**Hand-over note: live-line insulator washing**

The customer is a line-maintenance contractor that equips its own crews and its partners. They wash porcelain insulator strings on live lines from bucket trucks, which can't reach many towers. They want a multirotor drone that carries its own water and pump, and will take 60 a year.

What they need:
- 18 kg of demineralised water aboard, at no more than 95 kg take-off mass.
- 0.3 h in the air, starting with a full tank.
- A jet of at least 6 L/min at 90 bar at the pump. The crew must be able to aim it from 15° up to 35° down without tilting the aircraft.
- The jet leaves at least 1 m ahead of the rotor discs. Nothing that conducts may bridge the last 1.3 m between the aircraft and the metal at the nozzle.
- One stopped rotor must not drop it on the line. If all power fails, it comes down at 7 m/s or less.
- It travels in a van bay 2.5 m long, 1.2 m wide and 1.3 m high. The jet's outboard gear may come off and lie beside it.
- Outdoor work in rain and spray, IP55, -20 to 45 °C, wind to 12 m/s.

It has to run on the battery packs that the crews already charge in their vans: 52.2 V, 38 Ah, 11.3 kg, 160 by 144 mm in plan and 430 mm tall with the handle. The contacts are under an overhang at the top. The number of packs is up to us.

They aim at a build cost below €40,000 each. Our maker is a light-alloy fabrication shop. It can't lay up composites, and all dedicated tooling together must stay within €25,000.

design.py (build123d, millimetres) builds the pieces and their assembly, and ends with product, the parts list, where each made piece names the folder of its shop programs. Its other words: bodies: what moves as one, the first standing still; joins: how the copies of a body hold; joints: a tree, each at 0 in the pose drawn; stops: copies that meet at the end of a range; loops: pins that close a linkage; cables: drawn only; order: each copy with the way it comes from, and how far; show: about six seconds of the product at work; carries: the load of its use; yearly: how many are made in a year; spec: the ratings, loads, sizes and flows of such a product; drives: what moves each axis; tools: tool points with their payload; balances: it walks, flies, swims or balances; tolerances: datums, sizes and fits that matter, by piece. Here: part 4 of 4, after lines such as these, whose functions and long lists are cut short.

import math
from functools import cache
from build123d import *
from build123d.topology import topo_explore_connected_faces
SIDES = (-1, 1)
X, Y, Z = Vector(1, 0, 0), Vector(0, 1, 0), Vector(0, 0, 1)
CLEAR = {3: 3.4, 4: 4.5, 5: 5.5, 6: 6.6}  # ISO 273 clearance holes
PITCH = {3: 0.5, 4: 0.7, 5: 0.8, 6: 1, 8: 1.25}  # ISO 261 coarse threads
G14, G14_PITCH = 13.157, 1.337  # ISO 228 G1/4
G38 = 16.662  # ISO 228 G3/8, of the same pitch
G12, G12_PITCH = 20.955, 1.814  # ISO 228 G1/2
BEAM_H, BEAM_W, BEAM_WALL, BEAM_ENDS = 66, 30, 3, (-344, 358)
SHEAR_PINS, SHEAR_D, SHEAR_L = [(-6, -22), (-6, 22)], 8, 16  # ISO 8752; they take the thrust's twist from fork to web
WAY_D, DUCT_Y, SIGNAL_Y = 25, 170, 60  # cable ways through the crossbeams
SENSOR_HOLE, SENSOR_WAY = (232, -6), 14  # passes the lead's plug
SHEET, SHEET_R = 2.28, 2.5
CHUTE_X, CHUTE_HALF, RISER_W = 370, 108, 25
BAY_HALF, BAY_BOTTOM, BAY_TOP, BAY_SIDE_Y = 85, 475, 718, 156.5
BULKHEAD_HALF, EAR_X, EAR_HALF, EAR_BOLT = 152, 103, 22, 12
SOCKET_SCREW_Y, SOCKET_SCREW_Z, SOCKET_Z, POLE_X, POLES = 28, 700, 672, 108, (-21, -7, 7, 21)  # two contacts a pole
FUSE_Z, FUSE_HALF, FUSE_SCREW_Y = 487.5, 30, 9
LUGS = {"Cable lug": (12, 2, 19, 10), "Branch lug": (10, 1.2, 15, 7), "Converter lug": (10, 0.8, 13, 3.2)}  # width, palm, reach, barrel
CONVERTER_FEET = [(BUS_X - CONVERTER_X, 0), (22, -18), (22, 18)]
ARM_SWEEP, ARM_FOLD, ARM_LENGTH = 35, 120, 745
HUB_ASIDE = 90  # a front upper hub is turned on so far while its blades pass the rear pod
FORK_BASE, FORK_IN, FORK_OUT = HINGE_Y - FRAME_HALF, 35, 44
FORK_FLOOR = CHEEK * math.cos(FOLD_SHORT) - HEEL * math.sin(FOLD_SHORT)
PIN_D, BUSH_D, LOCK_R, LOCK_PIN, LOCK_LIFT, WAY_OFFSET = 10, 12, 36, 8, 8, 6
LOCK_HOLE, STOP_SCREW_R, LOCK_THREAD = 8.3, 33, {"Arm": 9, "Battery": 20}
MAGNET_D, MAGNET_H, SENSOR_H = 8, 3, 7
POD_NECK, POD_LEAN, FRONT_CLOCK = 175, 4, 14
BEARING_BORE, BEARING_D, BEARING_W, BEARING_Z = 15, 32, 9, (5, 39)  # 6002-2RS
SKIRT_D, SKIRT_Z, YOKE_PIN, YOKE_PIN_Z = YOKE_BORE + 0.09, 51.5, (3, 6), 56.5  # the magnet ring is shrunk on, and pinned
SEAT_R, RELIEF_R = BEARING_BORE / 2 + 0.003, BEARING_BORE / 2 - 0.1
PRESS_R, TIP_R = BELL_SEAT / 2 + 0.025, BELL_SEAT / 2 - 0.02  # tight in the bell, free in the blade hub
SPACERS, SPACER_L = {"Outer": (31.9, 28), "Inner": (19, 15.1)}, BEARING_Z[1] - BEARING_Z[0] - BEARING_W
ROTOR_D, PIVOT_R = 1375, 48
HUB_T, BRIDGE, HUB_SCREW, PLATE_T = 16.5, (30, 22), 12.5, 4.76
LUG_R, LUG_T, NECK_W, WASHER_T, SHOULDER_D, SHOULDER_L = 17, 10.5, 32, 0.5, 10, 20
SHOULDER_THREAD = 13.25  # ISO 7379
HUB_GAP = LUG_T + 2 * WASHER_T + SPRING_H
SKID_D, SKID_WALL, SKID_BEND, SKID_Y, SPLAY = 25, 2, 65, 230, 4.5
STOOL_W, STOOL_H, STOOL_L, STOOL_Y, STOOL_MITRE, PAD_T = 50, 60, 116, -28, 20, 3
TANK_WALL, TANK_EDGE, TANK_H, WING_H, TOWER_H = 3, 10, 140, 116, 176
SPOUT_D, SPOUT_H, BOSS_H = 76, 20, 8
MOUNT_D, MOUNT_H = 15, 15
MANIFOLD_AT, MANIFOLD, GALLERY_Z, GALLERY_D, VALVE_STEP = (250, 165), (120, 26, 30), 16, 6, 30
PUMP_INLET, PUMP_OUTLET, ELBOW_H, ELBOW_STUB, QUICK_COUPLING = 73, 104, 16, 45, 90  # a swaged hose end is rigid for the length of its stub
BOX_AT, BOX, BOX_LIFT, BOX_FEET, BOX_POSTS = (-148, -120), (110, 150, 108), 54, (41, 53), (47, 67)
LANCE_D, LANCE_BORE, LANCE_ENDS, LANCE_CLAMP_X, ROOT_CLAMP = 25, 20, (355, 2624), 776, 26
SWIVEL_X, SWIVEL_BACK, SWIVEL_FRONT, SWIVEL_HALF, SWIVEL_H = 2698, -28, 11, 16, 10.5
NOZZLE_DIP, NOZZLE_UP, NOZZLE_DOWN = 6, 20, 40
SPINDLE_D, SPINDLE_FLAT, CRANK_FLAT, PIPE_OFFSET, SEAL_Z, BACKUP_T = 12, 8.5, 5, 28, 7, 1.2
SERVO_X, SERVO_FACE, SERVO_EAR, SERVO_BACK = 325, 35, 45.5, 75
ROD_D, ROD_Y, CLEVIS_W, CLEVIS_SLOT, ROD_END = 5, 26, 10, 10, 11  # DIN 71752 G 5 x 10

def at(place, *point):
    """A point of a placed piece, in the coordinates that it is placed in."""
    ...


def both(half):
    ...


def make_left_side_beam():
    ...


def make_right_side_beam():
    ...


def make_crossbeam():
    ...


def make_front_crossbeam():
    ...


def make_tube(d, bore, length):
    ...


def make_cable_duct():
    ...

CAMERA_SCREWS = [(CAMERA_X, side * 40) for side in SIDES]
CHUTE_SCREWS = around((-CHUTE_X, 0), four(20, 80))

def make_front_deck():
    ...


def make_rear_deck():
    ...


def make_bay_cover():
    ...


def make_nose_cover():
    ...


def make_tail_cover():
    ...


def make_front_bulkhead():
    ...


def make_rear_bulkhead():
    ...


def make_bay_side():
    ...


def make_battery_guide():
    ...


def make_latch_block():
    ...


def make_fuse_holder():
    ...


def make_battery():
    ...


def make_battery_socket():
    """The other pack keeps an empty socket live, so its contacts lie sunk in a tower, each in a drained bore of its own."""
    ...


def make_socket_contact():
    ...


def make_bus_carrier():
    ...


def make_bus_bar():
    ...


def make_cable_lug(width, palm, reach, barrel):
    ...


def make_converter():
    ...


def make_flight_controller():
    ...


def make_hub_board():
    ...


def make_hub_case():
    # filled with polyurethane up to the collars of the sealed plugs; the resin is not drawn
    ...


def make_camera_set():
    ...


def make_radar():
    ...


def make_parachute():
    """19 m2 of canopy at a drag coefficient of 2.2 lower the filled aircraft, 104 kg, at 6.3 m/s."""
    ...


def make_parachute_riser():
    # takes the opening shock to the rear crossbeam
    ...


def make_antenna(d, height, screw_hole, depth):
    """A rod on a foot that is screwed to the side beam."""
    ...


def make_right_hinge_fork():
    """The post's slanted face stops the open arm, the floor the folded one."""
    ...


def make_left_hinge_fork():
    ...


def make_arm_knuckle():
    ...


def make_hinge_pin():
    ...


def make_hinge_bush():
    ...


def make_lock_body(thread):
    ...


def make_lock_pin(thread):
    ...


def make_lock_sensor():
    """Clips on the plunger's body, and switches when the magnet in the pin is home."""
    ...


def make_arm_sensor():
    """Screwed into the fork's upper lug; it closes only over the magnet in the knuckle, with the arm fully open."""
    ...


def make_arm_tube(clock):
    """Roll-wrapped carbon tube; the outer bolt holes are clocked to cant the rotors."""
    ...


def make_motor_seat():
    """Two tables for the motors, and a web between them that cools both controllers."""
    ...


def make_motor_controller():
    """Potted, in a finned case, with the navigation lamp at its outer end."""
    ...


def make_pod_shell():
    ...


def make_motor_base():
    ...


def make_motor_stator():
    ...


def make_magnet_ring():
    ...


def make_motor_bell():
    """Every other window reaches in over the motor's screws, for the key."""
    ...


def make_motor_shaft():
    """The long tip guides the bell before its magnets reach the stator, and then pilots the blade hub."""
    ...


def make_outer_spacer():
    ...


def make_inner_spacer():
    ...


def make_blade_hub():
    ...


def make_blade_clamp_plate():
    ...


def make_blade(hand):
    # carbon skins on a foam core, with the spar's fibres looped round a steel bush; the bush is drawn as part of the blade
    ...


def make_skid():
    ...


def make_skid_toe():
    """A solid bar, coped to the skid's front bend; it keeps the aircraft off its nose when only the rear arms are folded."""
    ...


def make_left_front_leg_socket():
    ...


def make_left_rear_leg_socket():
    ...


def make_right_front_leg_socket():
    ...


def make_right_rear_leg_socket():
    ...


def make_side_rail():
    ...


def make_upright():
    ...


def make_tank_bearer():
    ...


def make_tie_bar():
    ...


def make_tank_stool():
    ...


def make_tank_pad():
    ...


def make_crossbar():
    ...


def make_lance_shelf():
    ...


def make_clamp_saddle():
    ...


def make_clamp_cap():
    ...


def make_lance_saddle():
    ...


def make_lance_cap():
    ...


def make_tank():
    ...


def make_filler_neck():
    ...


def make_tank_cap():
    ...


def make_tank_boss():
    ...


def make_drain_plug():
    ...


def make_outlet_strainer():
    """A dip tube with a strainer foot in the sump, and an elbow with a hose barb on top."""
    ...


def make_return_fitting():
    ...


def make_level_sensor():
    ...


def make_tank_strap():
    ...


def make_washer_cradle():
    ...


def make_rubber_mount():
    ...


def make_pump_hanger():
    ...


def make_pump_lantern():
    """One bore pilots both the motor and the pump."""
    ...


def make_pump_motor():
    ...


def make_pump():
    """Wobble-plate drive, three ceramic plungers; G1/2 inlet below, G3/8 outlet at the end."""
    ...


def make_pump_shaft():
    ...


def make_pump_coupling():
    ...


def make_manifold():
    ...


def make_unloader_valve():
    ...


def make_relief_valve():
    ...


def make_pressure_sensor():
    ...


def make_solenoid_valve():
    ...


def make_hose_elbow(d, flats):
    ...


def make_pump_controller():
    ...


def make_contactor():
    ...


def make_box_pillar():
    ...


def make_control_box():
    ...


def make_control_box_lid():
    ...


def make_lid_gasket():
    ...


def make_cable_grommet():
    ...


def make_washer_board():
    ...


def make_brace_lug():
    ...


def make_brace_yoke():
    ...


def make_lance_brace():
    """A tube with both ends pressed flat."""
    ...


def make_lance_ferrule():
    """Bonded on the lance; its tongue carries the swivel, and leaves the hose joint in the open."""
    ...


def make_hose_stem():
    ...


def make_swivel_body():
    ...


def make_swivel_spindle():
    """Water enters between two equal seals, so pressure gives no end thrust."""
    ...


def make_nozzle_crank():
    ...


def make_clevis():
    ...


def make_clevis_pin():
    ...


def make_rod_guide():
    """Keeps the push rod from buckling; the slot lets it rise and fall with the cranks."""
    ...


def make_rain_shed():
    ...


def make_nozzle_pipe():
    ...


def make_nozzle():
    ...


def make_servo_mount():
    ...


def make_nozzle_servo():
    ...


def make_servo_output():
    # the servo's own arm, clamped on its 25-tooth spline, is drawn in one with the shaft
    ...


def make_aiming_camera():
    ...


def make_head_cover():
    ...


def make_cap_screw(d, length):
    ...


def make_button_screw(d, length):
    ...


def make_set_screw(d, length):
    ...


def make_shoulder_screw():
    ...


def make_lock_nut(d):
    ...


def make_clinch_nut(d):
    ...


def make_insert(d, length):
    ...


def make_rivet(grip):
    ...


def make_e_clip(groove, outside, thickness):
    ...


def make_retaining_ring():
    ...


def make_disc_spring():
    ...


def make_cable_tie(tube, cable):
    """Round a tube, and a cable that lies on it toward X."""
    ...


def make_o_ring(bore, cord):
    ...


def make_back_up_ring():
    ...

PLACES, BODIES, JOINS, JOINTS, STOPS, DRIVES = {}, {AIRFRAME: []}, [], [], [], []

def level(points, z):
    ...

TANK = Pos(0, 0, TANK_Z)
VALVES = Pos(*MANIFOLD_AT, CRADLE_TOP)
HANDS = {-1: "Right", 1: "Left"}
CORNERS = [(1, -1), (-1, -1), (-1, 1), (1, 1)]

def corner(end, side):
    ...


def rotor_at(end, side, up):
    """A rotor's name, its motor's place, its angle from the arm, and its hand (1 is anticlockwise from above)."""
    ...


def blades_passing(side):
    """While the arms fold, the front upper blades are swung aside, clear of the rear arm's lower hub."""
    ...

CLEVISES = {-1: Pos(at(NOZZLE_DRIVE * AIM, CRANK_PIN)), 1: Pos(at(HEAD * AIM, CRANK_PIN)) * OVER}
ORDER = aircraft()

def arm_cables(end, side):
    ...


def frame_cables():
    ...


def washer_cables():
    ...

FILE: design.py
if __name__ == "__main__":
    assembly = Compound(children=[
        *[place * make_left_side_beam() for place in PLACES["Left side beam"]],  # Left side beam
        *[place * make_right_side_beam() for place in PLACES["Right side beam"]],  # Right side beam
        *[place * make_crossbeam() for place in PLACES["Crossbeam"]],  # Crossbeam
        *[place * make_front_crossbeam() for place in PLACES["Front crossbeam"]],  # Front crossbeam
        *[place * make_cable_duct() for place in PLACES["Cable duct"]],  # Cable duct
        *[place * make_front_deck() for place in PLACES["Front deck"]],  # Front deck
        *[place * make_rear_deck() for place in PLACES["Rear deck"]],  # Rear deck
        *[place * make_bay_cover() for place in PLACES["Bay cover"]],  # Bay cover
        *[place * make_nose_cover() for place in PLACES["Nose cover"]],  # Nose cover
        *[place * make_tail_cover() for place in PLACES["Tail cover"]],  # Tail cover
        *[place * make_front_bulkhead() for place in PLACES["Front bulkhead"]],  # Front bulkhead
        *[place * make_rear_bulkhead() for place in PLACES["Rear bulkhead"]],  # Rear bulkhead
        *[place * make_bay_side() for place in PLACES["Bay side"]],  # Bay side
        *[place * make_battery_guide() for place in PLACES["Battery guide"]],  # Battery guide
        *[place * make_latch_block() for place in PLACES["Latch block"]],  # Latch block
        *[place * make_bus_carrier() for place in PLACES["Bus carrier"]],  # Bus carrier
        *[place * make_bus_bar() for place in PLACES["Bus bar"]],  # Bus bar
        *[place * make_hub_board() for place in PLACES["Hub board"]],  # Hub board
        *[place * make_hub_case() for place in PLACES["Hub case"]],  # Hub case
        *[place * make_right_hinge_fork() for place in PLACES["Right hinge fork"]],  # Right hinge fork
        *[place * make_left_hinge_fork() for place in PLACES["Left hinge fork"]],  # Left hinge fork
        *[place * make_arm_knuckle() for place in PLACES["Arm knuckle"]],  # Arm knuckle

        *[place * make_hinge_pin() for place in PLACES["Hinge pin"]],  # Hinge pin
        *[place * make_motor_seat() for place in PLACES["Motor seat"]],  # Motor seat
        *[place * make_pod_shell() for place in PLACES["Pod shell"]],  # Pod shell
        *[place * make_motor_base() for place in PLACES["Motor base"]],  # Motor base
        *[place * make_motor_bell() for place in PLACES["Motor bell"]],  # Motor bell
        *[place * make_motor_shaft() for place in PLACES["Motor shaft"]],  # Motor shaft
        *[place * make_outer_spacer() for place in PLACES["Outer spacer"]],  # Outer spacer
        *[place * make_inner_spacer() for place in PLACES["Inner spacer"]],  # Inner spacer
        *[place * make_blade_hub() for place in PLACES["Blade hub"]],  # Blade hub
        *[place * make_blade_clamp_plate() for place in PLACES["Blade clamp plate"]],  # Blade clamp plate
        *[place * make_skid() for place in PLACES["Skid"]],  # Skid
        *[place * make_skid_toe() for place in PLACES["Skid toe"]],  # Skid toe
        *[place * make_side_rail() for place in PLACES["Side rail"]],  # Side rail
        *[place * make_upright() for place in PLACES["Upright"]],  # Upright
        *[place * make_tank_bearer() for place in PLACES["Tank bearer"]],  # Tank bearer
        *[place * make_tie_bar() for place in PLACES["Tie bar"]],  # Tie bar
        *[place * make_crossbar() for place in PLACES["Crossbar"]],  # Crossbar
        *[place * make_tank_stool() for place in PLACES["Tank stool"]],  # Tank stool
        *[place * make_lance_shelf() for place in PLACES["Lance shelf"]],  # Lance shelf
        *[place * make_left_front_leg_socket() for place in PLACES["Left front leg socket"]],  # Left front leg socket
        *[place * make_left_rear_leg_socket() for place in PLACES["Left rear leg socket"]],  # Left rear leg socket
        *[place * make_right_front_leg_socket() for place in PLACES["Right front leg socket"]],  # Right front leg socket
        *[place * make_right_rear_leg_socket() for place in PLACES["Right rear leg socket"]],  # Right rear leg socket
        *[place * make_clamp_saddle() for place in PLACES["Clamp saddle"]],  # Clamp saddle
        *[place * make_clamp_cap() for place in PLACES["Clamp cap"]],  # Clamp cap
        *[place * make_lance_saddle() for place in PLACES["Lance saddle"]],  # Lance saddle
        *[place * make_lance_cap() for place in PLACES["Lance cap"]],  # Lance cap
        *[place * make_pump_hanger() for place in PLACES["Pump hanger"]],  # Pump hanger
        *[place * make_pump_lantern() for place in PLACES["Pump lantern"]],  # Pump lantern
        *[place * make_brace_lug() for place in PLACES["Brace lug"]],  # Brace lug
        *[place * make_brace_yoke() for place in PLACES["Brace yoke"]],  # Brace yoke
        *[place * make_lance_brace() for place in PLACES["Lance brace"]],  # Lance brace
        *[place * make_tank_pad() for place in PLACES["Tank pad"]],  # Tank pad
        *[place * make_tank() for place in PLACES["Tank"]],  # Tank
        *[place * make_washer_cradle() for place in PLACES["Washer cradle"]],  # Washer cradle
        *[place * make_pump_coupling() for place in PLACES["Pump coupling"]],  # Pump coupling
        *[place * make_manifold() for place in PLACES["Manifold"]],  # Manifold
        *[place * make_control_box() for place in PLACES["Control box"]],  # Control box
        *[place * make_control_box_lid() for place in PLACES["Control box lid"]],  # Control box lid
        *[place * make_lid_gasket() for place in PLACES["Lid gasket"]],  # Lid gasket
        *[place * make_washer_board() for place in PLACES["Washer board"]],  # Washer board
        *[place * make_lance_ferrule() for place in PLACES["Lance ferrule"]],  # Lance ferrule
        *[place * make_swivel_body() for place in PLACES["Swivel body"]],  # Swivel body
        *[place * make_swivel_spindle() for place in PLACES["Swivel spindle"]],  # Swivel spindle
        *[place * make_nozzle_pipe() for place in PLACES["Nozzle pipe"]],  # Nozzle pipe
        *[place * make_nozzle_crank() for place in PLACES["Nozzle crank"]],  # Nozzle crank
        *[place * make_rod_guide() for place in PLACES["Rod guide"]],  # Rod guide
        *[place * make_servo_mount() for place in PLACES["Servo mount"]],  # Servo mount
        *[place * make_head_cover() for place in PLACES["Head cover"]],  # Head cover
        *[place * make_arm_tube(0) for place in PLACES["Rear arm tube"]],  # Rear arm tube
        *[place * make_arm_tube(-FRONT_CLOCK) for place in PLACES["Right front arm tube"]],  # Right front arm tube
        *[place * make_arm_tube(FRONT_CLOCK) for place in PLACES["Left front arm tube"]],  # Left front arm tube
        *[place * make_blade(1) for place in PLACES["Propeller blade CCW"]],  # Propeller blade CCW
        *[place * make_blade(-1) for place in PLACES["Propeller blade CW"]],  # Propeller blade CW
        *[place * make_motor_controller() for place in PLACES["Motor controller"]],  # Motor controller
        *[place * make_motor_stator() for place in PLACES["Motor stator"]],  # Motor stator
        *[place * make_magnet_ring() for place in PLACES["Magnet ring"]],  # Magnet ring
        *[place * make_tube(YOKE_PIN[0], 1.8, YOKE_PIN[1]) for place in PLACES["Yoke pin"]],  # Yoke pin
        *[place * make_tube(BEARING_D, 21.4, BEARING_W) for place in PLACES["Bearing outer ring"]],  # Bearing outer ring
        *[place * make_tube(20.4, BEARING_BORE, BEARING_W) for place in PLACES["Bearing inner ring"]],  # Bearing inner ring
        *[place * make_retaining_ring() for place in PLACES["Retaining ring"]],  # Retaining ring
        *[place * make_e_clip(9, 18.5, 1.1) for place in PLACES["Circlip"]],  # Circlip
        *[place * make_shoulder_screw() for place in PLACES["Blade bolt, thread lock"]],  # Blade bolt, thread lock
        *[place * make_battery() for place in PLACES["Battery"]],  # Battery
        *[place * make_battery_socket() for place in PLACES["Battery socket"]],  # Battery socket
        *[place * make_socket_contact() for place in PLACES["Socket contact"]],  # Socket contact
        *[place * make_tube(WAY_D, WAY_D - 2, FORK_BASE - FORK_FLOOR + 5) for place in PLACES["Cable bush"]],  # Cable bush
        *[place * make_tube(SENSOR_WAY, 4, BEAM_WALL + 2) for place in PLACES["Sensor cable bush"]],  # Sensor cable bush
        *[place * make_tube(28, SHOULDER_D + 0.2, WASHER_T) for place in PLACES["Blade washer"]],  # Blade washer
        *[place * make_disc_spring() for place in PLACES["Blade spring"]],  # Blade spring
        *[place * make_hinge_bush() for place in PLACES["Hinge bush"]],  # Hinge bush
        *[place * make_tube(SHEAR_D, 5, SHEAR_L) for place in PLACES["Fork pin"]],  # Fork pin
        *[place * make_lock_body(LOCK_THREAD["Arm"]) for place in PLACES["Arm lock body"]],  # Arm lock body
        *[place * make_lock_pin(LOCK_THREAD["Arm"]) for place in PLACES["Arm lock pin"]],  # Arm lock pin
        *[place * make_lock_body(LOCK_THREAD["Battery"]) for place in PLACES["Battery lock body"]],  # Battery lock body
        *[place * make_lock_pin(LOCK_THREAD["Battery"]) for place in PLACES["Battery lock pin"]],  # Battery lock pin
        *[place * make_lock_sensor() for place in PLACES["Lock sensor"]],  # Lock sensor
        *[place * make_arm_sensor() for place in PLACES["Arm sensor"]],  # Arm sensor
        *[place * make_tube(MAGNET_D, 0, MAGNET_H) for place in PLACES["Arm magnet"]],  # Arm magnet
        *[place * make_fuse_holder() for place in PLACES["Pump fuse"]],  # Pump fuse
        *[place * make_tube(WAY_D, WAY_D - 2, 4) for place in PLACES["Edge grommet"]],  # Edge grommet
        *[place * make_tube(16, 14, SHEET + 1) for place in PLACES["Converter grommet"]],  # Converter grommet
        *[place * make_tube(11, 5.3, 1.2) for place in PLACES["Lug spring washer"]],  # Lug spring washer
        *[place * make_parachute_riser() for place in PLACES["Parachute riser"]],  # Parachute riser
        *[place * make_tank_boss() for place in PLACES["Tank boss"]],  # Tank boss
        *[place * make_drain_plug() for place in PLACES["Drain plug"]],  # Drain plug
        *[place * make_level_sensor() for place in PLACES["Level sensor"]],  # Level sensor
        *[place * make_tube(20.6, 13.7, 2) for place in PLACES["Bonded seal"]],  # Bonded seal
        *[place * make_tube(15.5, 12.2, 1.5) for place in PLACES["Sealing ring M12"]],  # Sealing ring M12
        *[place * make_tube(11, 8, 1.2) for place in PLACES["Nozzle seal"]],  # Nozzle seal
        *[place * make_cable_tie(SKID_D, 3) for place in PLACES["Leg cable tie"]],  # Leg cable tie
        *[place * make_cable_lug(*LUGS["Cable lug"]) for place in PLACES["Cable lug"]],  # Cable lug
        *[place * make_cable_lug(*LUGS["Branch lug"]) for place in PLACES["Branch lug"]],  # Branch lug
        *[place * make_cable_lug(*LUGS["Converter lug"]) for place in PLACES["Converter lug"]],  # Converter lug
        *[place * make_converter() for place in PLACES["Converter"]],  # Converter
        *[place * make_flight_controller() for place in PLACES["Flight controller"]],  # Flight controller
        *[place * make_camera_set() for place in PLACES["Camera set"]],  # Camera set
        *[place * make_radar() for place in PLACES["Radar"]],  # Radar
        *[place * make_parachute() for place in PLACES["Parachute"]],  # Parachute
        *[place * make_antenna(22, 128, CLEAR[5], 22) for place in PLACES["Satellite antenna"]],  # Satellite antenna
        *[place * make_antenna(18, 38, 4, 11) for place in PLACES["Link antenna"]],  # Link antenna
        *[place * make_filler_neck() for place in PLACES["Filler neck"]],  # Filler neck
        *[place * make_tank_cap() for place in PLACES["Tank cap"]],  # Tank cap
        *[place * make_outlet_strainer() for place in PLACES["Outlet strainer"]],  # Outlet strainer
        *[place * make_return_fitting() for place in PLACES["Return fitting"]],  # Return fitting
        *[place * make_tank_strap() for place in PLACES["Tank strap"]],  # Tank strap
        *[place * make_rubber_mount() for place in PLACES["Rubber mount"]],  # Rubber mount
        *[place * make_pump_motor() for place in PLACES["Pump motor"]],  # Pump motor
        *[place * make_pump_shaft() for place in PLACES["Pump motor shaft"]],  # Pump motor shaft
        *[place * make_pump() for place in PLACES["Pump"]],  # Pump
        *[place * make_pump_shaft() for place in PLACES["Pump shaft"]],  # Pump shaft
        *[place * make_unloader_valve() for place in PLACES["Unloader valve"]],  # Unloader valve
        *[place * make_relief_valve() for place in PLACES["Relief valve"]],  # Relief valve
        *[place * make_pressure_sensor() for place in PLACES["Pressure sensor"]],  # Pressure sensor
        *[place * make_solenoid_valve() for place in PLACES["Solenoid valve"]],  # Solenoid valve
        *[place * make_hose_elbow(G14, 19) for place in PLACES["Hose elbow"]],  # Hose elbow
        *[place * make_hose_elbow(G38, 22) for place in PLACES["Pump elbow"]],  # Pump elbow
        *[place * make_pump_controller() for place in PLACES["Pump controller"]],  # Pump controller
        *[place * make_contactor() for place in PLACES["Pump contactor"]],  # Pump contactor
        *[place * make_box_pillar() for place in PLACES["Box pillar"]],  # Box pillar
        *[place * make_cable_grommet() for place in PLACES["Cable grommet"]],  # Cable grommet
        *[place * make_tube(LANCE_D, LANCE_BORE, LANCE_ENDS[1] - LANCE_ENDS[0]) for place in PLACES["Lance"]],  # Lance
        *[place * make_tube(ROD_D, 0, SWIVEL_X - SERVO_X - 2 * ROD_END) for place in PLACES["Push rod"]],  # Push rod
        *[place * make_clevis() for place in PLACES["Clevis"]],  # Clevis
        *[place * make_clevis_pin() for place in PLACES["Clevis pin"]],  # Clevis pin
        *[place * make_e_clip(4, 9, 0.7) for place in PLACES["Clevis clip"]],  # Clevis clip
        *[place * make_rain_shed() for place in PLACES["Rain shed"]],  # Rain shed
        *[place * make_hose_stem() for place in PLACES["Hose stem"]],  # Hose stem
        *[place * make_nozzle() for place in PLACES["Nozzle"]],  # Nozzle
        *[place * make_nozzle_servo() for place in PLACES["Nozzle servo"]],  # Nozzle servo
        *[place * make_servo_output() for place in PLACES["Servo output"]],  # Servo output
        *[place * make_aiming_camera() for place in PLACES["Aiming camera"]],  # Aiming camera
        *[place * make_o_ring(9.5, 1.5) for place in PLACES["Swivel seal"]],  # Swivel seal
        *[place * make_back_up_ring() for place in PLACES["Back-up ring"]],  # Back-up ring
        *[place * make_cap_screw(6, 25) for place in PLACES["Fork screw 12.9, thread lock"]],  # Fork screw 12.9, thread lock
        *[place * make_cap_screw(6, 16) for place in PLACES["Motor screw, thread lock"]],  # Motor screw, thread lock
        *[place * make_cap_screw(6, 16) for place in PLACES["Socket screw, thread lock"]],  # Socket screw, thread lock
        *[place * make_button_screw(6, 16) for place in PLACES["Beam screw, thread lock"]],  # Beam screw, thread lock
        *[place * make_cap_screw(6, 75) for place in PLACES["Pump bolt"]],  # Pump bolt
        *[place * make_cap_screw(5, 65) for place in PLACES["Arm bolt"]],  # Arm bolt
        *[place * make_cap_screw(5, 45) for place in PLACES["Leg bolt"]],  # Leg bolt
        *[place * make_cap_screw(5, 45) for place in PLACES["Hub screw, thread lock"]],  # Hub screw, thread lock
        *[place * make_cap_screw(5, 35) for place in PLACES["Cradle clamp screw, thread lock"]],  # Cradle clamp screw, thread lock
        *[place * make_cap_screw(5, 30) for place in PLACES["Clamp screw, thread lock"]],  # Clamp screw, thread lock
        *[place * make_cap_screw(5, 35) for place in PLACES["Lance clamp screw, locking patch"]],  # Lance clamp screw, locking patch
        *[place * make_cap_screw(5, 14) for place in PLACES["Bracket screw M5, locking patch"]],  # Bracket screw M5, locking patch
        *[place * make_button_screw(5, 8) for place in PLACES["Lug screw"]],  # Lug screw
        *[place * make_button_screw(5, 8) for place in PLACES["Bay screw, thread lock"]],  # Bay screw, thread lock
        *[place * make_button_screw(4, 6) for place in PLACES["Damper screw, locking patch"]],  # Damper screw, locking patch
        *[place * make_cap_screw(4, 12) for place in PLACES["Bus screw"]],  # Bus screw
        *[place * make_tube(9, 4.3, 0.8) for place in PLACES["Washer M4"]],  # Washer M4
        *[place * make_cap_screw(4, 40) for place in PLACES["Controller bolt"]],  # Controller bolt
        *[place * make_button_screw(4, 40) for place in PLACES["Head cover screw, locking patch"]],  # Head cover screw, locking patch
        *[place * make_button_screw(4, 16) for place in PLACES["Tongue screw, locking patch"]],  # Tongue screw, locking patch
        *[place * make_button_screw(4, 16) for place in PLACES["Carrier screw, thread lock"]],  # Carrier screw, thread lock
        *[place * make_button_screw(4, 16) for place in PLACES["Cradle screw, thread lock"]],  # Cradle screw, thread lock
        *[place * make_button_screw(4, 12) for place in PLACES["Mount screw, locking patch"]],  # Mount screw, locking patch
        *[place * make_button_screw(4, 10) for place in PLACES["Panel screw, locking patch"]],  # Panel screw, locking patch
        *[place * make_button_screw(4, 8) for place in PLACES["Deck screw, locking patch"]],  # Deck screw, locking patch
        *[place * make_cap_screw(3, 40) for place in PLACES["Servo screw, locking patch"]],  # Servo screw, locking patch
        *[place * make_button_screw(3, 8) for place in PLACES["Shell screw, locking patch"]],  # Shell screw, locking patch
        *[place * make_button_screw(3, 6) for place in PLACES["Board screw, locking patch"]],  # Board screw, locking patch
        *[place * make_set_screw(6, 8) for place in PLACES["Coupling set screw, thread lock"]],  # Coupling set screw, thread lock
        *[place * make_set_screw(6, 10) for place in PLACES["Crank set screw, thread lock"]],  # Crank set screw, thread lock
        *[place * make_set_screw(5, 5) for place in PLACES["Spindle plug, thread lock"]],  # Spindle plug, thread lock
        *[place * make_set_screw(8, 10) for place in PLACES["Stop screw, thread lock"]],  # Stop screw, thread lock
        *[place * make_lock_nut(3) for place in PLACES["Lock nut M3"]],  # Lock nut M3
        *[place * make_lock_nut(4) for place in PLACES["Lock nut M4"]],  # Lock nut M4
        *[place * make_lock_nut(5) for place in PLACES["Lock nut M5"]],  # Lock nut M5
        *[place * make_lock_nut(6) for place in PLACES["Lock nut M6"]],  # Lock nut M6
        *[place * make_lock_nut(8) for place in PLACES["Lock nut M8"]],  # Lock nut M8
        *[place * make_clinch_nut(4) for place in PLACES["Clinch nut M4"]],  # Clinch nut M4
        *[place * make_clinch_nut(5) for place in PLACES["Clinch nut M5"]],  # Clinch nut M5
        *[place * make_clinch_nut(6) for place in PLACES["Clinch nut M6"]],  # Clinch nut M6
        *[place * make_tube(16, 8.4, 1.6) for place in PLACES["Washer M8"]],  # Washer M8
        *[place * make_insert(3, 5) for place in PLACES["Board insert"]],  # Board insert
        *[place * make_insert(4, 6) for place in PLACES["Lid insert"]],  # Lid insert
        *[place * make_insert(4, 6) for place in PLACES["Case insert"]],  # Case insert
        *[place * make_insert(5, 8) for place in PLACES["Radar insert"]],  # Radar insert
        *[place * make_rivet(3.5) for place in PLACES["Bay rivet"]],  # Bay rivet
    ])


AL6061, AL7075, AL5052 = "aluminium 6061-T6", "aluminium 7075-T6", "aluminium 5052-H32"
STEEL303, STEEL316, ACETAL, LAMINATE = "stainless steel 303", "stainless steel 316", "acetal (POM)", "phenolic laminate"
BLACK, DARK, LIGHT = (f"{colour} anodised aluminium" for colour in ("#1c1d20", "#383a3e", "#c9cbcc"))
POWDER, STAINLESS = "#383a3e paint", "stainless steel"
BLACK_PLASTIC, DARK_PLASTIC, GREY_PLASTIC, LIGHT_PLASTIC = "#1e1f22 plastic", "#44464a plastic", "#77787a plastic", "#c4c6c6 plastic"
MOTOR = "frameless brushless outrunner motor, stator 100 x 33, 48 rpm/V, 52 V 4000 W"
PUMP_MOTOR = "brushless motor 52 V 2000 W 3600 rpm, IP65"
PUMP = "three-plunger high-pressure pump 7 L/min 9 MPa"
SERVO = "sealed geared servo 12 V 3.5 N m with absolute magnetic encoder and 24 mm arm"
ARM_PLUNGER = "spring-loaded indexing plunger M12 x 1.5, hardened pin 8, with reed position sensor 12 V"
BATTERY_PLUNGER = "spring-loaded indexing plunger M12 x 1.5, long thread, hardened pin 8"
BEARING = "stainless sealed ball bearing 6002-2RS C3"
BLADE = "folding carbon propeller blade for 54 inch rotors, 3000 rpm, steel-bushed eye 10 x 10.5, balanced in pairs"
SOCKET = "touch-proof battery socket 60 V 400 A, four contacts 7 mm, with leads"
CARBON_TUBE = "carbon fibre tube 50 x 2, cut and drilled"


def made(folder, material, finish, **words):
    return {"folder": folder, "material": material, "finish": finish, **words}


def bought(name, grams, finish, **words):
    return {"bought": name, "grams": grams, "finish": finish, **words}


def stainless(name):
    return {"bought": name, "material": "stainless steel 304", "finish": STAINLESS}


def thread(d, pitch, start, axis, length, male=False):
    return {"male": male, "d": d, "pitch": pitch, "from": Vector(start), "to": Vector(start) + axis * length}


def tapped(d, points, axis, length=10):
    return [thread(d, PITCH[d], point, axis, length) for point in points]


def washing(turns, nozzle, seconds):
    """The rotors and the pump run while the nozzle sweeps the insulator string."""
    running = {drive["joint"]: 360 * turns for drive in DRIVES}
    return {"move": {**running, "nozzle servo": nozzle - NOZZLE_DIP}, "seconds": seconds, "steady": True}


def stowing(turns):
    """The rotors stop across their arms, the blades fold, the locks lift and the arms fold, the front pair first."""
    pose, arms = {**blades_passing(-1), **blades_passing(1)}, [f"{corner(*place)} arm" for place in CORNERS]
    hubs = {name: 360 * turns + angle for name, angle in pose.items() if name.endswith("rotor")}
    aside = [rotor_at(1, side, 1)[0] for side in SIDES]
    return [{"move": {**hubs, "nozzle servo": 0}, "seconds": 0.6},
            {"move": {**pose, **hubs, **{f"{arm} lock": LOCK_LIFT for arm in arms}}, "seconds": 0.7},
            *[{"move": {f"{corner(end, side)} arm": ARM_FOLD for side in SIDES}, "seconds": 0.8} for end in (1, -1)],
            {"move": {rotor: hubs[rotor] - HUB_ASIDE for rotor in aside}, "seconds": 0.4}]


def fit(size, *points):
    return [{"at": point, "size": size, "ra": 0.8} for point in points]


def placed(band, *points):
    return [{"at": point, "place": band} for point in points]


FITS = {
    "Motor base": fit("JS6", (0, 0, BEARING_Z[1])),
    "Motor shaft": fit("js5", *[(SEAT_R, 0, z + BEARING_W / 2) for z in BEARING_Z], (PRESS_R, 0, YOKE_PIN_Z)),
    "Motor bell": fit("H6", (0, 0, YOKE_PIN_Z)) + fit("js6", (0, SKIRT_D / 2, YOKE_PIN_Z)),
    **{f"{kind} spacer": placed(0.02, (bore / 2 + 1, 0, SPACER_L)) for kind, (_, bore) in SPACERS.items()},
    # the disc spring's squeeze stays between 0.2 and 0.5, or 170 to 255 N, with the blade's eye held to 0.05 and the washers to 0.03
    "Blade hub": fit("H9", *[(x, SHOULDER_D / 2, HUB_T - 1) for x in both(PIVOT_R)]) + placed(0.03, (PIVOT_R, 10, HUB_T), (24, 0, HUB_T + HUB_GAP)),
    "Blade clamp plate": fit("H9", *[(x, 0, PLATE_T / 2) for x in both(PIVOT_R)]),
    "Swivel body": fit("H7", (0, SEAL_Z, 0)),
    **{f"{hand} hinge fork": fit("H7", *[(0, 0, z) for z in both(FORK_OUT - 4)]) for hand in HANDS.values()},
}
STEM = [thread(G14, G14_PITCH, (0, 0, 0), -Z, 9, True)]
TANK_STEM = [thread(G12, G12_PITCH, (0, 0, 0), -Z, 13, True)]

product = {
    "name": "Insulator-washing coaxial multirotor drone",
    "yearly": 60,
    "pieces": {
        "Left side beam": made("left_side_beam", AL6061, LIGHT),
        "Right side beam": made("right_side_beam", AL6061, LIGHT),
        "Crossbeam": made("crossbeam", "aluminium 6063-T6", DARK),
        "Front crossbeam": made("front_crossbeam", "aluminium 6063-T6", DARK),
        "Cable duct": made("cable_duct", "PA6", BLACK_PLASTIC),
        "Front deck": made("front_deck", AL5052, BLACK),
        "Rear deck": made("rear_deck", AL5052, BLACK),
        "Bay cover": made("bay_cover", AL5052, LIGHT),
        "Nose cover": made("nose_cover", "ASA", GREY_PLASTIC),
        "Tail cover": made("tail_cover", "ASA", GREY_PLASTIC),
        "Front bulkhead": made("front_bulkhead", AL5052, BLACK),
        "Rear bulkhead": made("rear_bulkhead", AL5052, BLACK),
        "Bay side": made("bay_side", AL5052, BLACK),
        "Battery guide": made("battery_guide", ACETAL, BLACK_PLASTIC),
        "Latch block": made("latch_block", AL6061, DARK),
        "Bus carrier": made("bus_carrier", LAMINATE, BLACK_PLASTIC),
        "Bus bar": made("bus_bar", "copper", "#1e1f22 paint"),
        "Hub board": made("hub_board", "FR4", "green plastic"),
        "Hub case": made("hub_case", "ASA", BLACK_PLASTIC),
        "Right hinge fork": made("right_hinge_fork", AL7075, DARK),
        "Left hinge fork": made("left_hinge_fork", AL7075, DARK),
        "Arm knuckle": made("arm_knuckle", AL7075, DARK),
        "Hinge pin": made("hinge_pin", "stainless steel 420", STAINLESS),
        "Motor seat": made("motor_seat", AL6061, DARK),
        "Pod shell": made("pod_shell", "ASA", DARK_PLASTIC),
        "Motor base": made("motor_base", AL6061, DARK),
        "Motor bell": made("motor_bell", AL6061, BLACK),
        "Motor shaft": made("motor_shaft", "stainless steel 420", STAINLESS),
        "Outer spacer": made("outer_spacer", AL6061, "aluminium"),
        "Inner spacer": made("inner_spacer", AL6061, "aluminium"),
        "Blade hub": made("blade_hub", AL7075, BLACK),
        "Blade clamp plate": made("blade_clamp_plate", AL7075, BLACK),
        "Skid": made("skid", AL6061, POWDER),
        "Skid toe": made("skid_toe", AL6061, POWDER),
        "Side rail": made("side_rail", AL6061, POWDER),
        "Upright": made("upright", AL6061, POWDER),
        "Tank bearer": made("tank_bearer", AL6061, POWDER),
        "Tie bar": made("tie_bar", AL6061, POWDER),
        "Crossbar": made("crossbar", AL6061, POWDER),
        "Tank stool": made("tank_stool", AL6061, POWDER),
        "Lance shelf": made("lance_shelf", AL6061, POWDER),
        "Left front leg socket": made("left_front_leg_socket", AL6061, DARK),
        "Left rear leg socket": made("left_rear_leg_socket", AL6061, DARK),
        "Right front leg socket": made("right_front_leg_socket", AL6061, DARK),
        "Right rear leg socket": made("right_rear_leg_socket", AL6061, DARK),
        "Clamp saddle": made("clamp_saddle", AL6061, DARK),
        "Clamp cap": made("clamp_cap", AL6061, DARK),
        "Lance saddle": made("lance_saddle", AL6061, DARK),
        "Lance cap": made("lance_cap", AL6061, DARK),
        "Pump hanger": made("pump_hanger", AL6061, DARK),
        "Pump lantern": made("pump_lantern", AL6061, DARK),
        "Brace lug": made("brace_lug", AL5052, POWDER),
        "Brace yoke": made("brace_yoke", AL5052, DARK),
        "Lance brace": made("lance_brace", "aluminium 3003-H14", POWDER),
        "Tank pad": made("tank_pad", "rubber EPDM", "black rubber"),
        "Tank": made("tank", "HDPE", "#f4f1e8 plastic"),
        "Washer cradle": made("washer_cradle", LAMINATE, BLACK_PLASTIC),
        "Pump coupling": made("pump_coupling", STEEL303, STAINLESS),
        "Manifold": made("manifold", AL6061, DARK),
        "Control box": made("control_box", "ASA", LIGHT_PLASTIC),
        "Control box lid": made("control_box_lid", "ASA", LIGHT_PLASTIC),
        "Lid gasket": made("lid_gasket", "foam", "black rubber"),
        "Washer board": made("washer_board", "FR4", "green plastic"),
        "Lance ferrule": made("lance_ferrule", AL6061, BLACK),
        "Swivel body": made("swivel_body", "phosphor bronze", "bronze", threads=[thread(G14, G14_PITCH, (SWIVEL_BACK, 0, 0), X, 11.5)]),
        "Swivel spindle": made("swivel_spindle", STEEL316, STAINLESS, threads=[thread(12, 1, (SPINDLE_FLAT, 0, -PIPE_OFFSET), -X, 9)]),
        "Nozzle pipe": made("nozzle_pipe", AL6061, BLACK, threads=[thread(12, 1, (0, 0, 0), -Z, 9, True)]),
        "Nozzle crank": made("nozzle_crank", AL6061, DARK),
        "Rod guide": made("rod_guide", "ASA", DARK_PLASTIC),
        "Servo mount": made("servo_mount", "ASA", BLACK_PLASTIC),
        "Head cover": made("head_cover", "ASA", DARK_PLASTIC),
        "Rear arm tube": bought(CARBON_TUBE, 300, BLACK_PLASTIC, material="carbon fibre"),
        "Right front arm tube": bought(CARBON_TUBE + ", right hand", 300, BLACK_PLASTIC, material="carbon fibre"),
        "Left front arm tube": bought(CARBON_TUBE + ", left hand", 300, BLACK_PLASTIC, material="carbon fibre"),
        "Propeller blade CCW": bought(BLADE + ", anticlockwise", 160, BLACK_PLASTIC, material="carbon fibre"),
        "Propeller blade CW": bought(BLADE + ", clockwise", 160, BLACK_PLASTIC, material="carbon fibre"),
        "Motor controller": bought("sensorless motor controller (ESC) 14S 120 A, CAN and pulse input, potted, with lamp", 220, BLACK),
        "Motor stator": bought(MOTOR, 860, "copper"),
        "Magnet ring": bought(MOTOR, 560, DARK),
        "Yoke pin": bought("spring pin ISO 8752 3 x 6", 0.2, STAINLESS, material="stainless spring steel 301"),
        "Bearing outer ring": bought(BEARING, 21, STAINLESS, material="stainless steel 420"),
        "Bearing inner ring": bought(BEARING, 9, STAINLESS, material="stainless steel 420"),
        "Retaining ring": bought("internal circlip DIN 472 32 x 1.2", 2, STAINLESS, material="stainless spring steel 301", flexible=True),
        "Circlip": {"bought": "DIN6799 9"},
        "Blade bolt, thread lock": bought("shoulder screw ISO 7379 10 x 20 M8", 27, STAINLESS, threads=[thread(8, PITCH[8], (0, 0, -SHOULDER_L), -Z, SHOULDER_THREAD, True)]),
        "Battery": bought("lithium battery pack 14S 52.2 V 38 Ah with protection board (BMS), thermistor, fuse and power switch", 11300, LIGHT_PLASTIC),
        "Battery socket": bought(SOCKET, 130, BLACK_PLASTIC, threads=tapped(4, [(BAY_HALF + SHEET, y, SOCKET_SCREW_Z) for y in both(SOCKET_SCREW_Y)], X)),
        "Socket contact": bought(SOCKET, 20, "copper", material="copper"),
        "Cable bush": bought("rubber cable bush 25", 2, "black rubber", material="rubber EPDM"),
        "Sensor cable bush": bought("split rubber cable bush 14", 0.8, "black rubber", material="rubber EPDM"),
        "Blade washer": bought("nylon friction washer 10 x 28 x 0.5", 0.3, "white plastic", material="PA6"),
        "Blade spring": bought("disc spring DIN 2093 C 20, 10.2 x 20 x 0.5, free height 1.15", 1, STAINLESS, material="stainless spring steel 301", flexible=True),
        "Hinge bush": bought("flanged plain bush 10 x 12 x 12, bronze lined with PTFE", 4, "bronze", material="phosphor bronze"),
        "Fork pin": bought("spring pin ISO 8752 8 x 16", 3.8, STAINLESS, material="stainless spring steel 301"),
        "Arm lock body": bought(ARM_PLUNGER, 20, STAINLESS, threads=[thread(12, 1.5, (0, 0, 0), -Z, LOCK_THREAD["Arm"], True)]),
        "Arm lock pin": bought(ARM_PLUNGER, 20, BLACK_PLASTIC),
        "Battery lock body": bought(BATTERY_PLUNGER, 20, STAINLESS, threads=[thread(12, 1.5, (0, 0, 0), -Z, LOCK_THREAD["Battery"], True)]),
        "Battery lock pin": bought(BATTERY_PLUNGER, 20, BLACK_PLASTIC),
        "Lock sensor": bought(ARM_PLUNGER, 8, BLACK_PLASTIC),
        "Arm sensor": bought("reed switch M12 x 1.5, normally open, 12 V, IP67", 8, BLACK_PLASTIC, threads=[thread(12, 1.5, (0, 0, 0), -Z, FORK_OUT - FORK_IN, True)]),
        "Arm magnet": {"bought": "MAGNET 8x3"},
        "Pump fuse": bought("sealed fuse holder with bolt-down fuse 70 V 60 A", 55, DARK_PLASTIC, threads=tapped(4, [(0, y, 0) for y in both(FUSE_SCREW_Y)], X)),
        "Edge grommet": bought("rubber edge grommet 25", 0.5, "black rubber", material="rubber EPDM"),
        "Converter grommet": bought("rubber edge grommet 16", 0.2, "black rubber", material="rubber EPDM"),
        "Lug spring washer": bought("conical spring washer DIN 6796 M5", 0.7, STAINLESS, material="stainless spring steel 301"),
        "Parachute riser": bought("webbing strap 25, aramid, 13 kN, with sewn loop", 25, "black plastic", material="webbing", flexible=True),
        "Tank boss": bought("spin-weld threaded boss G1/2", 7, "white plastic", material="HDPE", threads=[thread(G12, G12_PITCH, (0, 0, BOSS_H), -Z, 13)]),
        "Drain plug": bought("drain plug G1/2 with gasket", 15, BLACK_PLASTIC, material="PP", threads=TANK_STEM),
        "Level sensor": bought("float level sender G1/2 with gasket, reed chain 0 to 190 ohm", 45, BLACK_PLASTIC, material="PP", threads=TANK_STEM),
        "Bonded seal": bought("bonded seal G1/4, stainless with EPDM lip", 2, STAINLESS, material="stainless steel 316"),
        "Sealing ring M12": bought("sealing ring DIN 7603 A 12 x 15.5", 0.3, "aluminium", material="aluminium 1050-H14"),
        "Nozzle seal": bought("nylon sealing washer 8 x 11 x 1.5", 0.1, "white plastic", material="PA6"),
        "Leg cable tie": bought("cable tie 4.8 x 160, UV-proof", 1, BLACK_PLASTIC, material="PA6", flexible=True),
        "Cable lug": bought("cable lug 25 mm2 M5", 9, "copper", material="copper"),
        "Branch lug": bought("cable lug 6 mm2 M5", 3, "copper", material="copper"),
        "Converter lug": bought("cable lug 1 mm2 M5, DIN 46234", 1, "copper", material="copper"),
        "Converter": bought("isolated DC converter 52 V to 12 V 75 W, fused, IP67", 270, DARK, threads=tapped(4, level(CONVERTER_FEET, 0), -Z)),
        "Flight controller": bought("flight controller 12 V 10 W, IP67, two supplies, three CAN, Ethernet, with inertial sensors, RTK receiver and radio", 230, "aluminium"),
        "Camera set": bought("stereo vision and pilot camera module 12 V 6 W, Ethernet, IP67", 220, BLACK_PLASTIC, threads=tapped(4, [(0, y, 0) for _, y in CAMERA_SCREWS], Z)),
        "Radar": bought("phased-array radar 24 GHz, 12 V 8 W, IP67", 420, LIGHT_PLASTIC),
        "Parachute": bought("parachute 19 m2 in its launcher, 12 V, with own backup supply and fall sensor", 2400, DARK_PLASTIC, threads=tapped(4, [(x + CHUTE_X, y, 0) for x, y in CHUTE_SCREWS], Z)),
        "Satellite antenna": bought("RTK satellite antenna, helical rod", 60, BLACK_PLASTIC),
        "Link antenna": bought("radio link antenna 2.4 and 5.8 GHz", 20, BLACK_PLASTIC, threads=tapped(4, [(0, 0, z) for z in both(EAR_BOLT)], X, 11)),
        "Filler neck": bought("spin-weld filler neck 76 x 3", 55, "white plastic", material="HDPE", threads=[thread(SPOUT_D, 3, (0, 0, SPOUT_H), -Z, 17, True)]),
        "Tank cap": bought("vented tank cap 76 x 3", 55, BLACK_PLASTIC, material="PP", threads=[thread(SPOUT_D, 3, (0, 0, 0), -Z, 17)]),
        "Outlet strainer": bought("dip tube G1/2 with strainer foot, gasket and swivel elbow", 25, BLACK_PLASTIC, material="PP", threads=TANK_STEM),
        "Return fitting": bought("spin-weld hose barb 10", 4, "white plastic", material="HDPE"),
        "Tank strap": bought("polyester webbing strap 15 with cam buckle", 40, "white plastic", material="webbing", flexible=True),
        "Rubber mount": bought("rubber mount 15 x 15, M4 both ends", 7, "black rubber", threads=tapped(4, [(0, 0, 0)], Z, 5) + tapped(4, [(0, 0, MOUNT_H)], -Z, 5)),
        "Pump motor": bought(PUMP_MOTOR, 1850, DARK),
        "Pump motor shaft": bought(PUMP_MOTOR, 62, STAINLESS),
        "Pump": bought(PUMP, 1500, "aluminium", threads=[thread(G38, G14_PITCH, (0, 0, PUMP_OUTLET), -Z, 12)]),
        "Pump shaft": bought(PUMP, 62, STAINLESS),
        "Unloader valve": bought("unloader valve G1/4, 9 MPa, stainless", 180, STAINLESS, threads=STEM),
        "Relief valve": bought("relief valve G1/4, 11 MPa, stainless", 80, STAINLESS, threads=STEM),
        "Pressure sensor": bought("pressure sensor G1/4, 16 MPa, 12 V", 60, STAINLESS, threads=STEM),
        "Solenoid valve": bought("solenoid valve G1/4, 15 MPa, 12 V 8 W, stainless, with quick coupling", 360, STAINLESS, threads=STEM),
        "Hose elbow": bought("swaged hose elbow G1/4, adjustable, stainless", 60, STAINLESS, threads=STEM),
        "Pump elbow": bought("swaged hose elbow G3/8, adjustable, stainless", 75, STAINLESS, threads=[thread(G38, G14_PITCH, (0, 0, 0), -Z, 9, True)]),
        "Pump controller": bought("sensorless motor controller (ESC) 14S 60 A, opto-isolated input, potted", 380, BLACK),
        "Pump contactor": bought("contactor 60 V 100 A, coil 12 V 4 W", 300, DARK_PLASTIC),
        "Box pillar": bought("hexagon spacer M4 x 54", 7, "aluminium", threads=tapped(4, [(0, 0, 0)], Z) + tapped(4, [(0, 0, BOX_LIFT)], -Z)),
        "Cable grommet": bought("split cable grommet, 9 ways", 9, "black rubber", material="rubber EPDM"),
        "Lance": bought("insulating glass fibre tube IEC 61235, 25 x 2.5, pultruded, 40 GPa", 784, DARK_PLASTIC, material="glass fibre epoxy"),
        "Push rod": bought("insulating glass fibre rod 5, pultruded", 92, DARK_PLASTIC, material="glass fibre epoxy"),
        "Clevis": bought("clevis DIN 71752 G 5 x 10, plain bore", 3, DARK, material=AL6061),
        "Clevis pin": bought("clevis pin 5 x 10 with groove, hardened", 2.5, STAINLESS, material="stainless steel 420"),
        "Clevis clip": {"bought": "DIN6799 4"},
        "Rain shed": bought("rain shed for insulating tube 25", 6, "black rubber", material="rubber EPDM"),
        "Hose stem": bought("swaged hose stem G1/4, stainless", 40, STAINLESS, threads=[thread(G14, G14_PITCH, (0, 0, 0), -Z, 11, True)]),
        "Nozzle": bought("straight jet nozzle G1/4 with 1.1 mm ceramic insert", 15, STAINLESS, threads=[thread(G14, G14_PITCH, (0, 0, 0), Z, 11)]),
        "Nozzle servo": bought(SERVO, 70, BLACK),
        "Servo output": bought(SERVO, 8, DARK),
        "Aiming camera": bought("aiming camera with depth sensor, 70 degree field, Ethernet, 12 V 2 W, IP67", 30, BLACK_PLASTIC),
        "Swivel seal": {"bought": "ORING 9.5x1.5", "material": "rubber EPDM"},
        "Back-up ring": bought("split back-up ring 9.6 x 12 x 1.2", 0.1, "white plastic", material="PTFE", flexible=True),
        "Fork screw 12.9, thread lock": {"bought": "ISO4762 M6x25", "finish": "zinc steel"},
        "Motor screw, thread lock": stainless("ISO4762 M6x16"),
        "Socket screw, thread lock": stainless("ISO4762 M6x16"),
        "Beam screw, thread lock": stainless("ISO7380 M6x16"),
        "Pump bolt": stainless("ISO4762 M6x75"),
        "Arm bolt": stainless("ISO4762 M5x65"),
        "Leg bolt": stainless("ISO4762 M5x45"),
        "Hub screw, thread lock": stainless("ISO4762 M5x45"),
        "Cradle clamp screw, thread lock": stainless("ISO4762 M5x35"),
        "Clamp screw, thread lock": stainless("ISO4762 M5x30"),
        "Lance clamp screw, locking patch": stainless("ISO4762 M5x35"),
        "Bracket screw M5, locking patch": stainless("ISO4762 M5x14"),
        "Lug screw": stainless("ISO7380 M5x8"),
        "Bay screw, thread lock": stainless("ISO7380 M5x8"),
        "Damper screw, locking patch": stainless("ISO7380 M4x6"),
        "Bus screw": {"bought": "ISO4762 M4x12", "material": "PA6", "finish": "white plastic"},
        "Washer M4": stainless("ISO7089 M4"),
        "Controller bolt": stainless("ISO4762 M4x40"),
        "Head cover screw, locking patch": stainless("ISO7380 M4x40"),
        "Tongue screw, locking patch": stainless("ISO7380 M4x16"),
        "Carrier screw, thread lock": stainless("ISO7380 M4x16"),
        "Cradle screw, thread lock": stainless("ISO7380 M4x16"),
        "Mount screw, locking patch": stainless("ISO7380 M4x12"),
        "Panel screw, locking patch": stainless("ISO7380 M4x10"),
        "Deck screw, locking patch": stainless("ISO7380 M4x8"),
        "Servo screw, locking patch": stainless("ISO4762 M3x40"),
        "Shell screw, locking patch": stainless("ISO7380 M3x8"),
        "Board screw, locking patch": stainless("ISO7380 M3x6"),
        "Coupling set screw, thread lock": stainless("ISO4026 M6x8"),
        "Crank set screw, thread lock": stainless("ISO4026 M6x10"),
        "Spindle plug, thread lock": stainless("ISO4026 M5x5"),
        "Stop screw, thread lock": stainless("ISO4026 M8x10"),
        "Lock nut M3": stainless("ISO10511 M3"),
        "Lock nut M4": stainless("ISO10511 M4"),
        "Lock nut M5": stainless("ISO7040 M5"),
        "Lock nut M6": stainless("ISO7040 M6"),
        "Lock nut M8": stainless("ISO7040 M8"),
        "Clinch nut M4": {"bought": "CLINCH M4"},
        "Clinch nut M5": {"bought": "CLINCH M5"},
        "Clinch nut M6": {"bought": "CLINCH M6"},
        "Washer M8": stainless("ISO7089 M8"),
        "Board insert": {"bought": "INSERT M3x5"},
        "Lid insert": {"bought": "INSERT M4x6"},
        "Case insert": {"bought": "INSERT M4x6"},
        "Radar insert": {"bought": "INSERT M5x8"},
        "Bay rivet": {"bought": "RIVET 4x3.5", "material": "aluminium"},
    },
    "bodies": BODIES,
    "joins": JOINS,
    "joints": JOINTS,
    "stops": STOPS,

    "loops": [{"between": ["push rod", "nozzle"], "at": CLEVISES[1].position, "axis": Y}],
    "drives": DRIVES,
    "tools": [{"on": "Tank-1", "at": at(TANK, 0, STOOL_Y, TANK_WALL), "payload_kg": 18},
              {"on": "Nozzle-1", "at": at(PLACES["Nozzle"][0], 0, 0, 21), "payload_kg": 0}],
    "balances": True,
    "carries": [{"on": ["Tank-1"], "newtons": 260}],  # filled to the brim, 26.5 L
    # 52.2 V, 240 to 330 A in hover, 656 A peak: two batteries, each with switch and fuse > 400 A sockets > two 25 mm2 leads a pole > bus bars.
    #   Eight motor controllers, 77 A peak each: ring lugs > two 6 mm2 cores > controller > three phases > stator.
    #   Pump, 40 A: ring lugs > 60 A fuse on the front bulkhead > contactor > pump controller > three phases > motor.
    # 12 V, 6 A, three times, each from a converter of its own:
    #   right > hub board > a fuse each for the flight controller, both radars, the camera set, the parachute and the arm sensors;
    #   left > the flight controller's second inlet;
    #   middle > washer board > contactor, solenoid valve, nozzle servo, aiming camera and pressure sensor.
    # 3.3 V, 60 mA, on the washer board, which also reads the level and sets the pump's throttle.
    # From the flight controller, through the hub: one CAN bus to the four front motors, one to the four rear ones, and one to the radars and
    #   the camera set; a pulse line to each motor, which takes over if its bus fails; a line that fires the parachute; and a serial link that
    #   ends in optocouplers on the washer board. Both cameras have Ethernet, and the four antennas coaxial cable, straight to the flight controller.
    # The parachute also fires by its own fall sensor and supply. The aircraft doesn't arm with an arm unlocked or over 18 L aboard.
    # The stop is on the remote control. Lost link, empty tank or overpressure drop the contactor and never the rotors.
    "cables": [*(lead for place in CORNERS for lead in arm_cables(*place)), *frame_cables(), *washer_cables()],
    "order": ORDER,
    "show": [washing(3, -NOZZLE_UP, 1.2), washing(7, NOZZLE_DOWN, 1.6), washing(11, -NOZZLE_UP, 1.6), *stowing(12)],
    "tolerances": {piece: {"general": "ISO 2768-mK", "features": features} for piece, features in FITS.items()},
    # A pod pulls 255 N in hover, and 450 N with both motors at full power
    "spec": {"grams": 77000, "volts": 52.2, "watts": 12500, "run_hours": 0.3, "ip": 55, "use": "outdoor", "celsius": [-20, 45], "rpm": 2500,
             "loads": [{"on": "Motor seat-1", "newtons": 450, "way": Z}, {"on": "Nozzle-1", "newtons": 17, "way": -X}, {"in": "Manifold-1", "bar": 90}],
             "flows": [{"of": "water", "bar": 90, "in": at(VALVES, MANIFOLD[0] / 2, 0, GALLERY_Z), "out": at(VALVES, -MANIFOLD[0] / 2, 0, GALLERY_Z), "bore": 5},
                       {"of": "water", "bar": 90, "in": at(PLACES["Hose stem"][0], 0, 0, 30), "out": at(PLACES["Nozzle"][0], 0, 0, 14), "bore": 2}]},
}
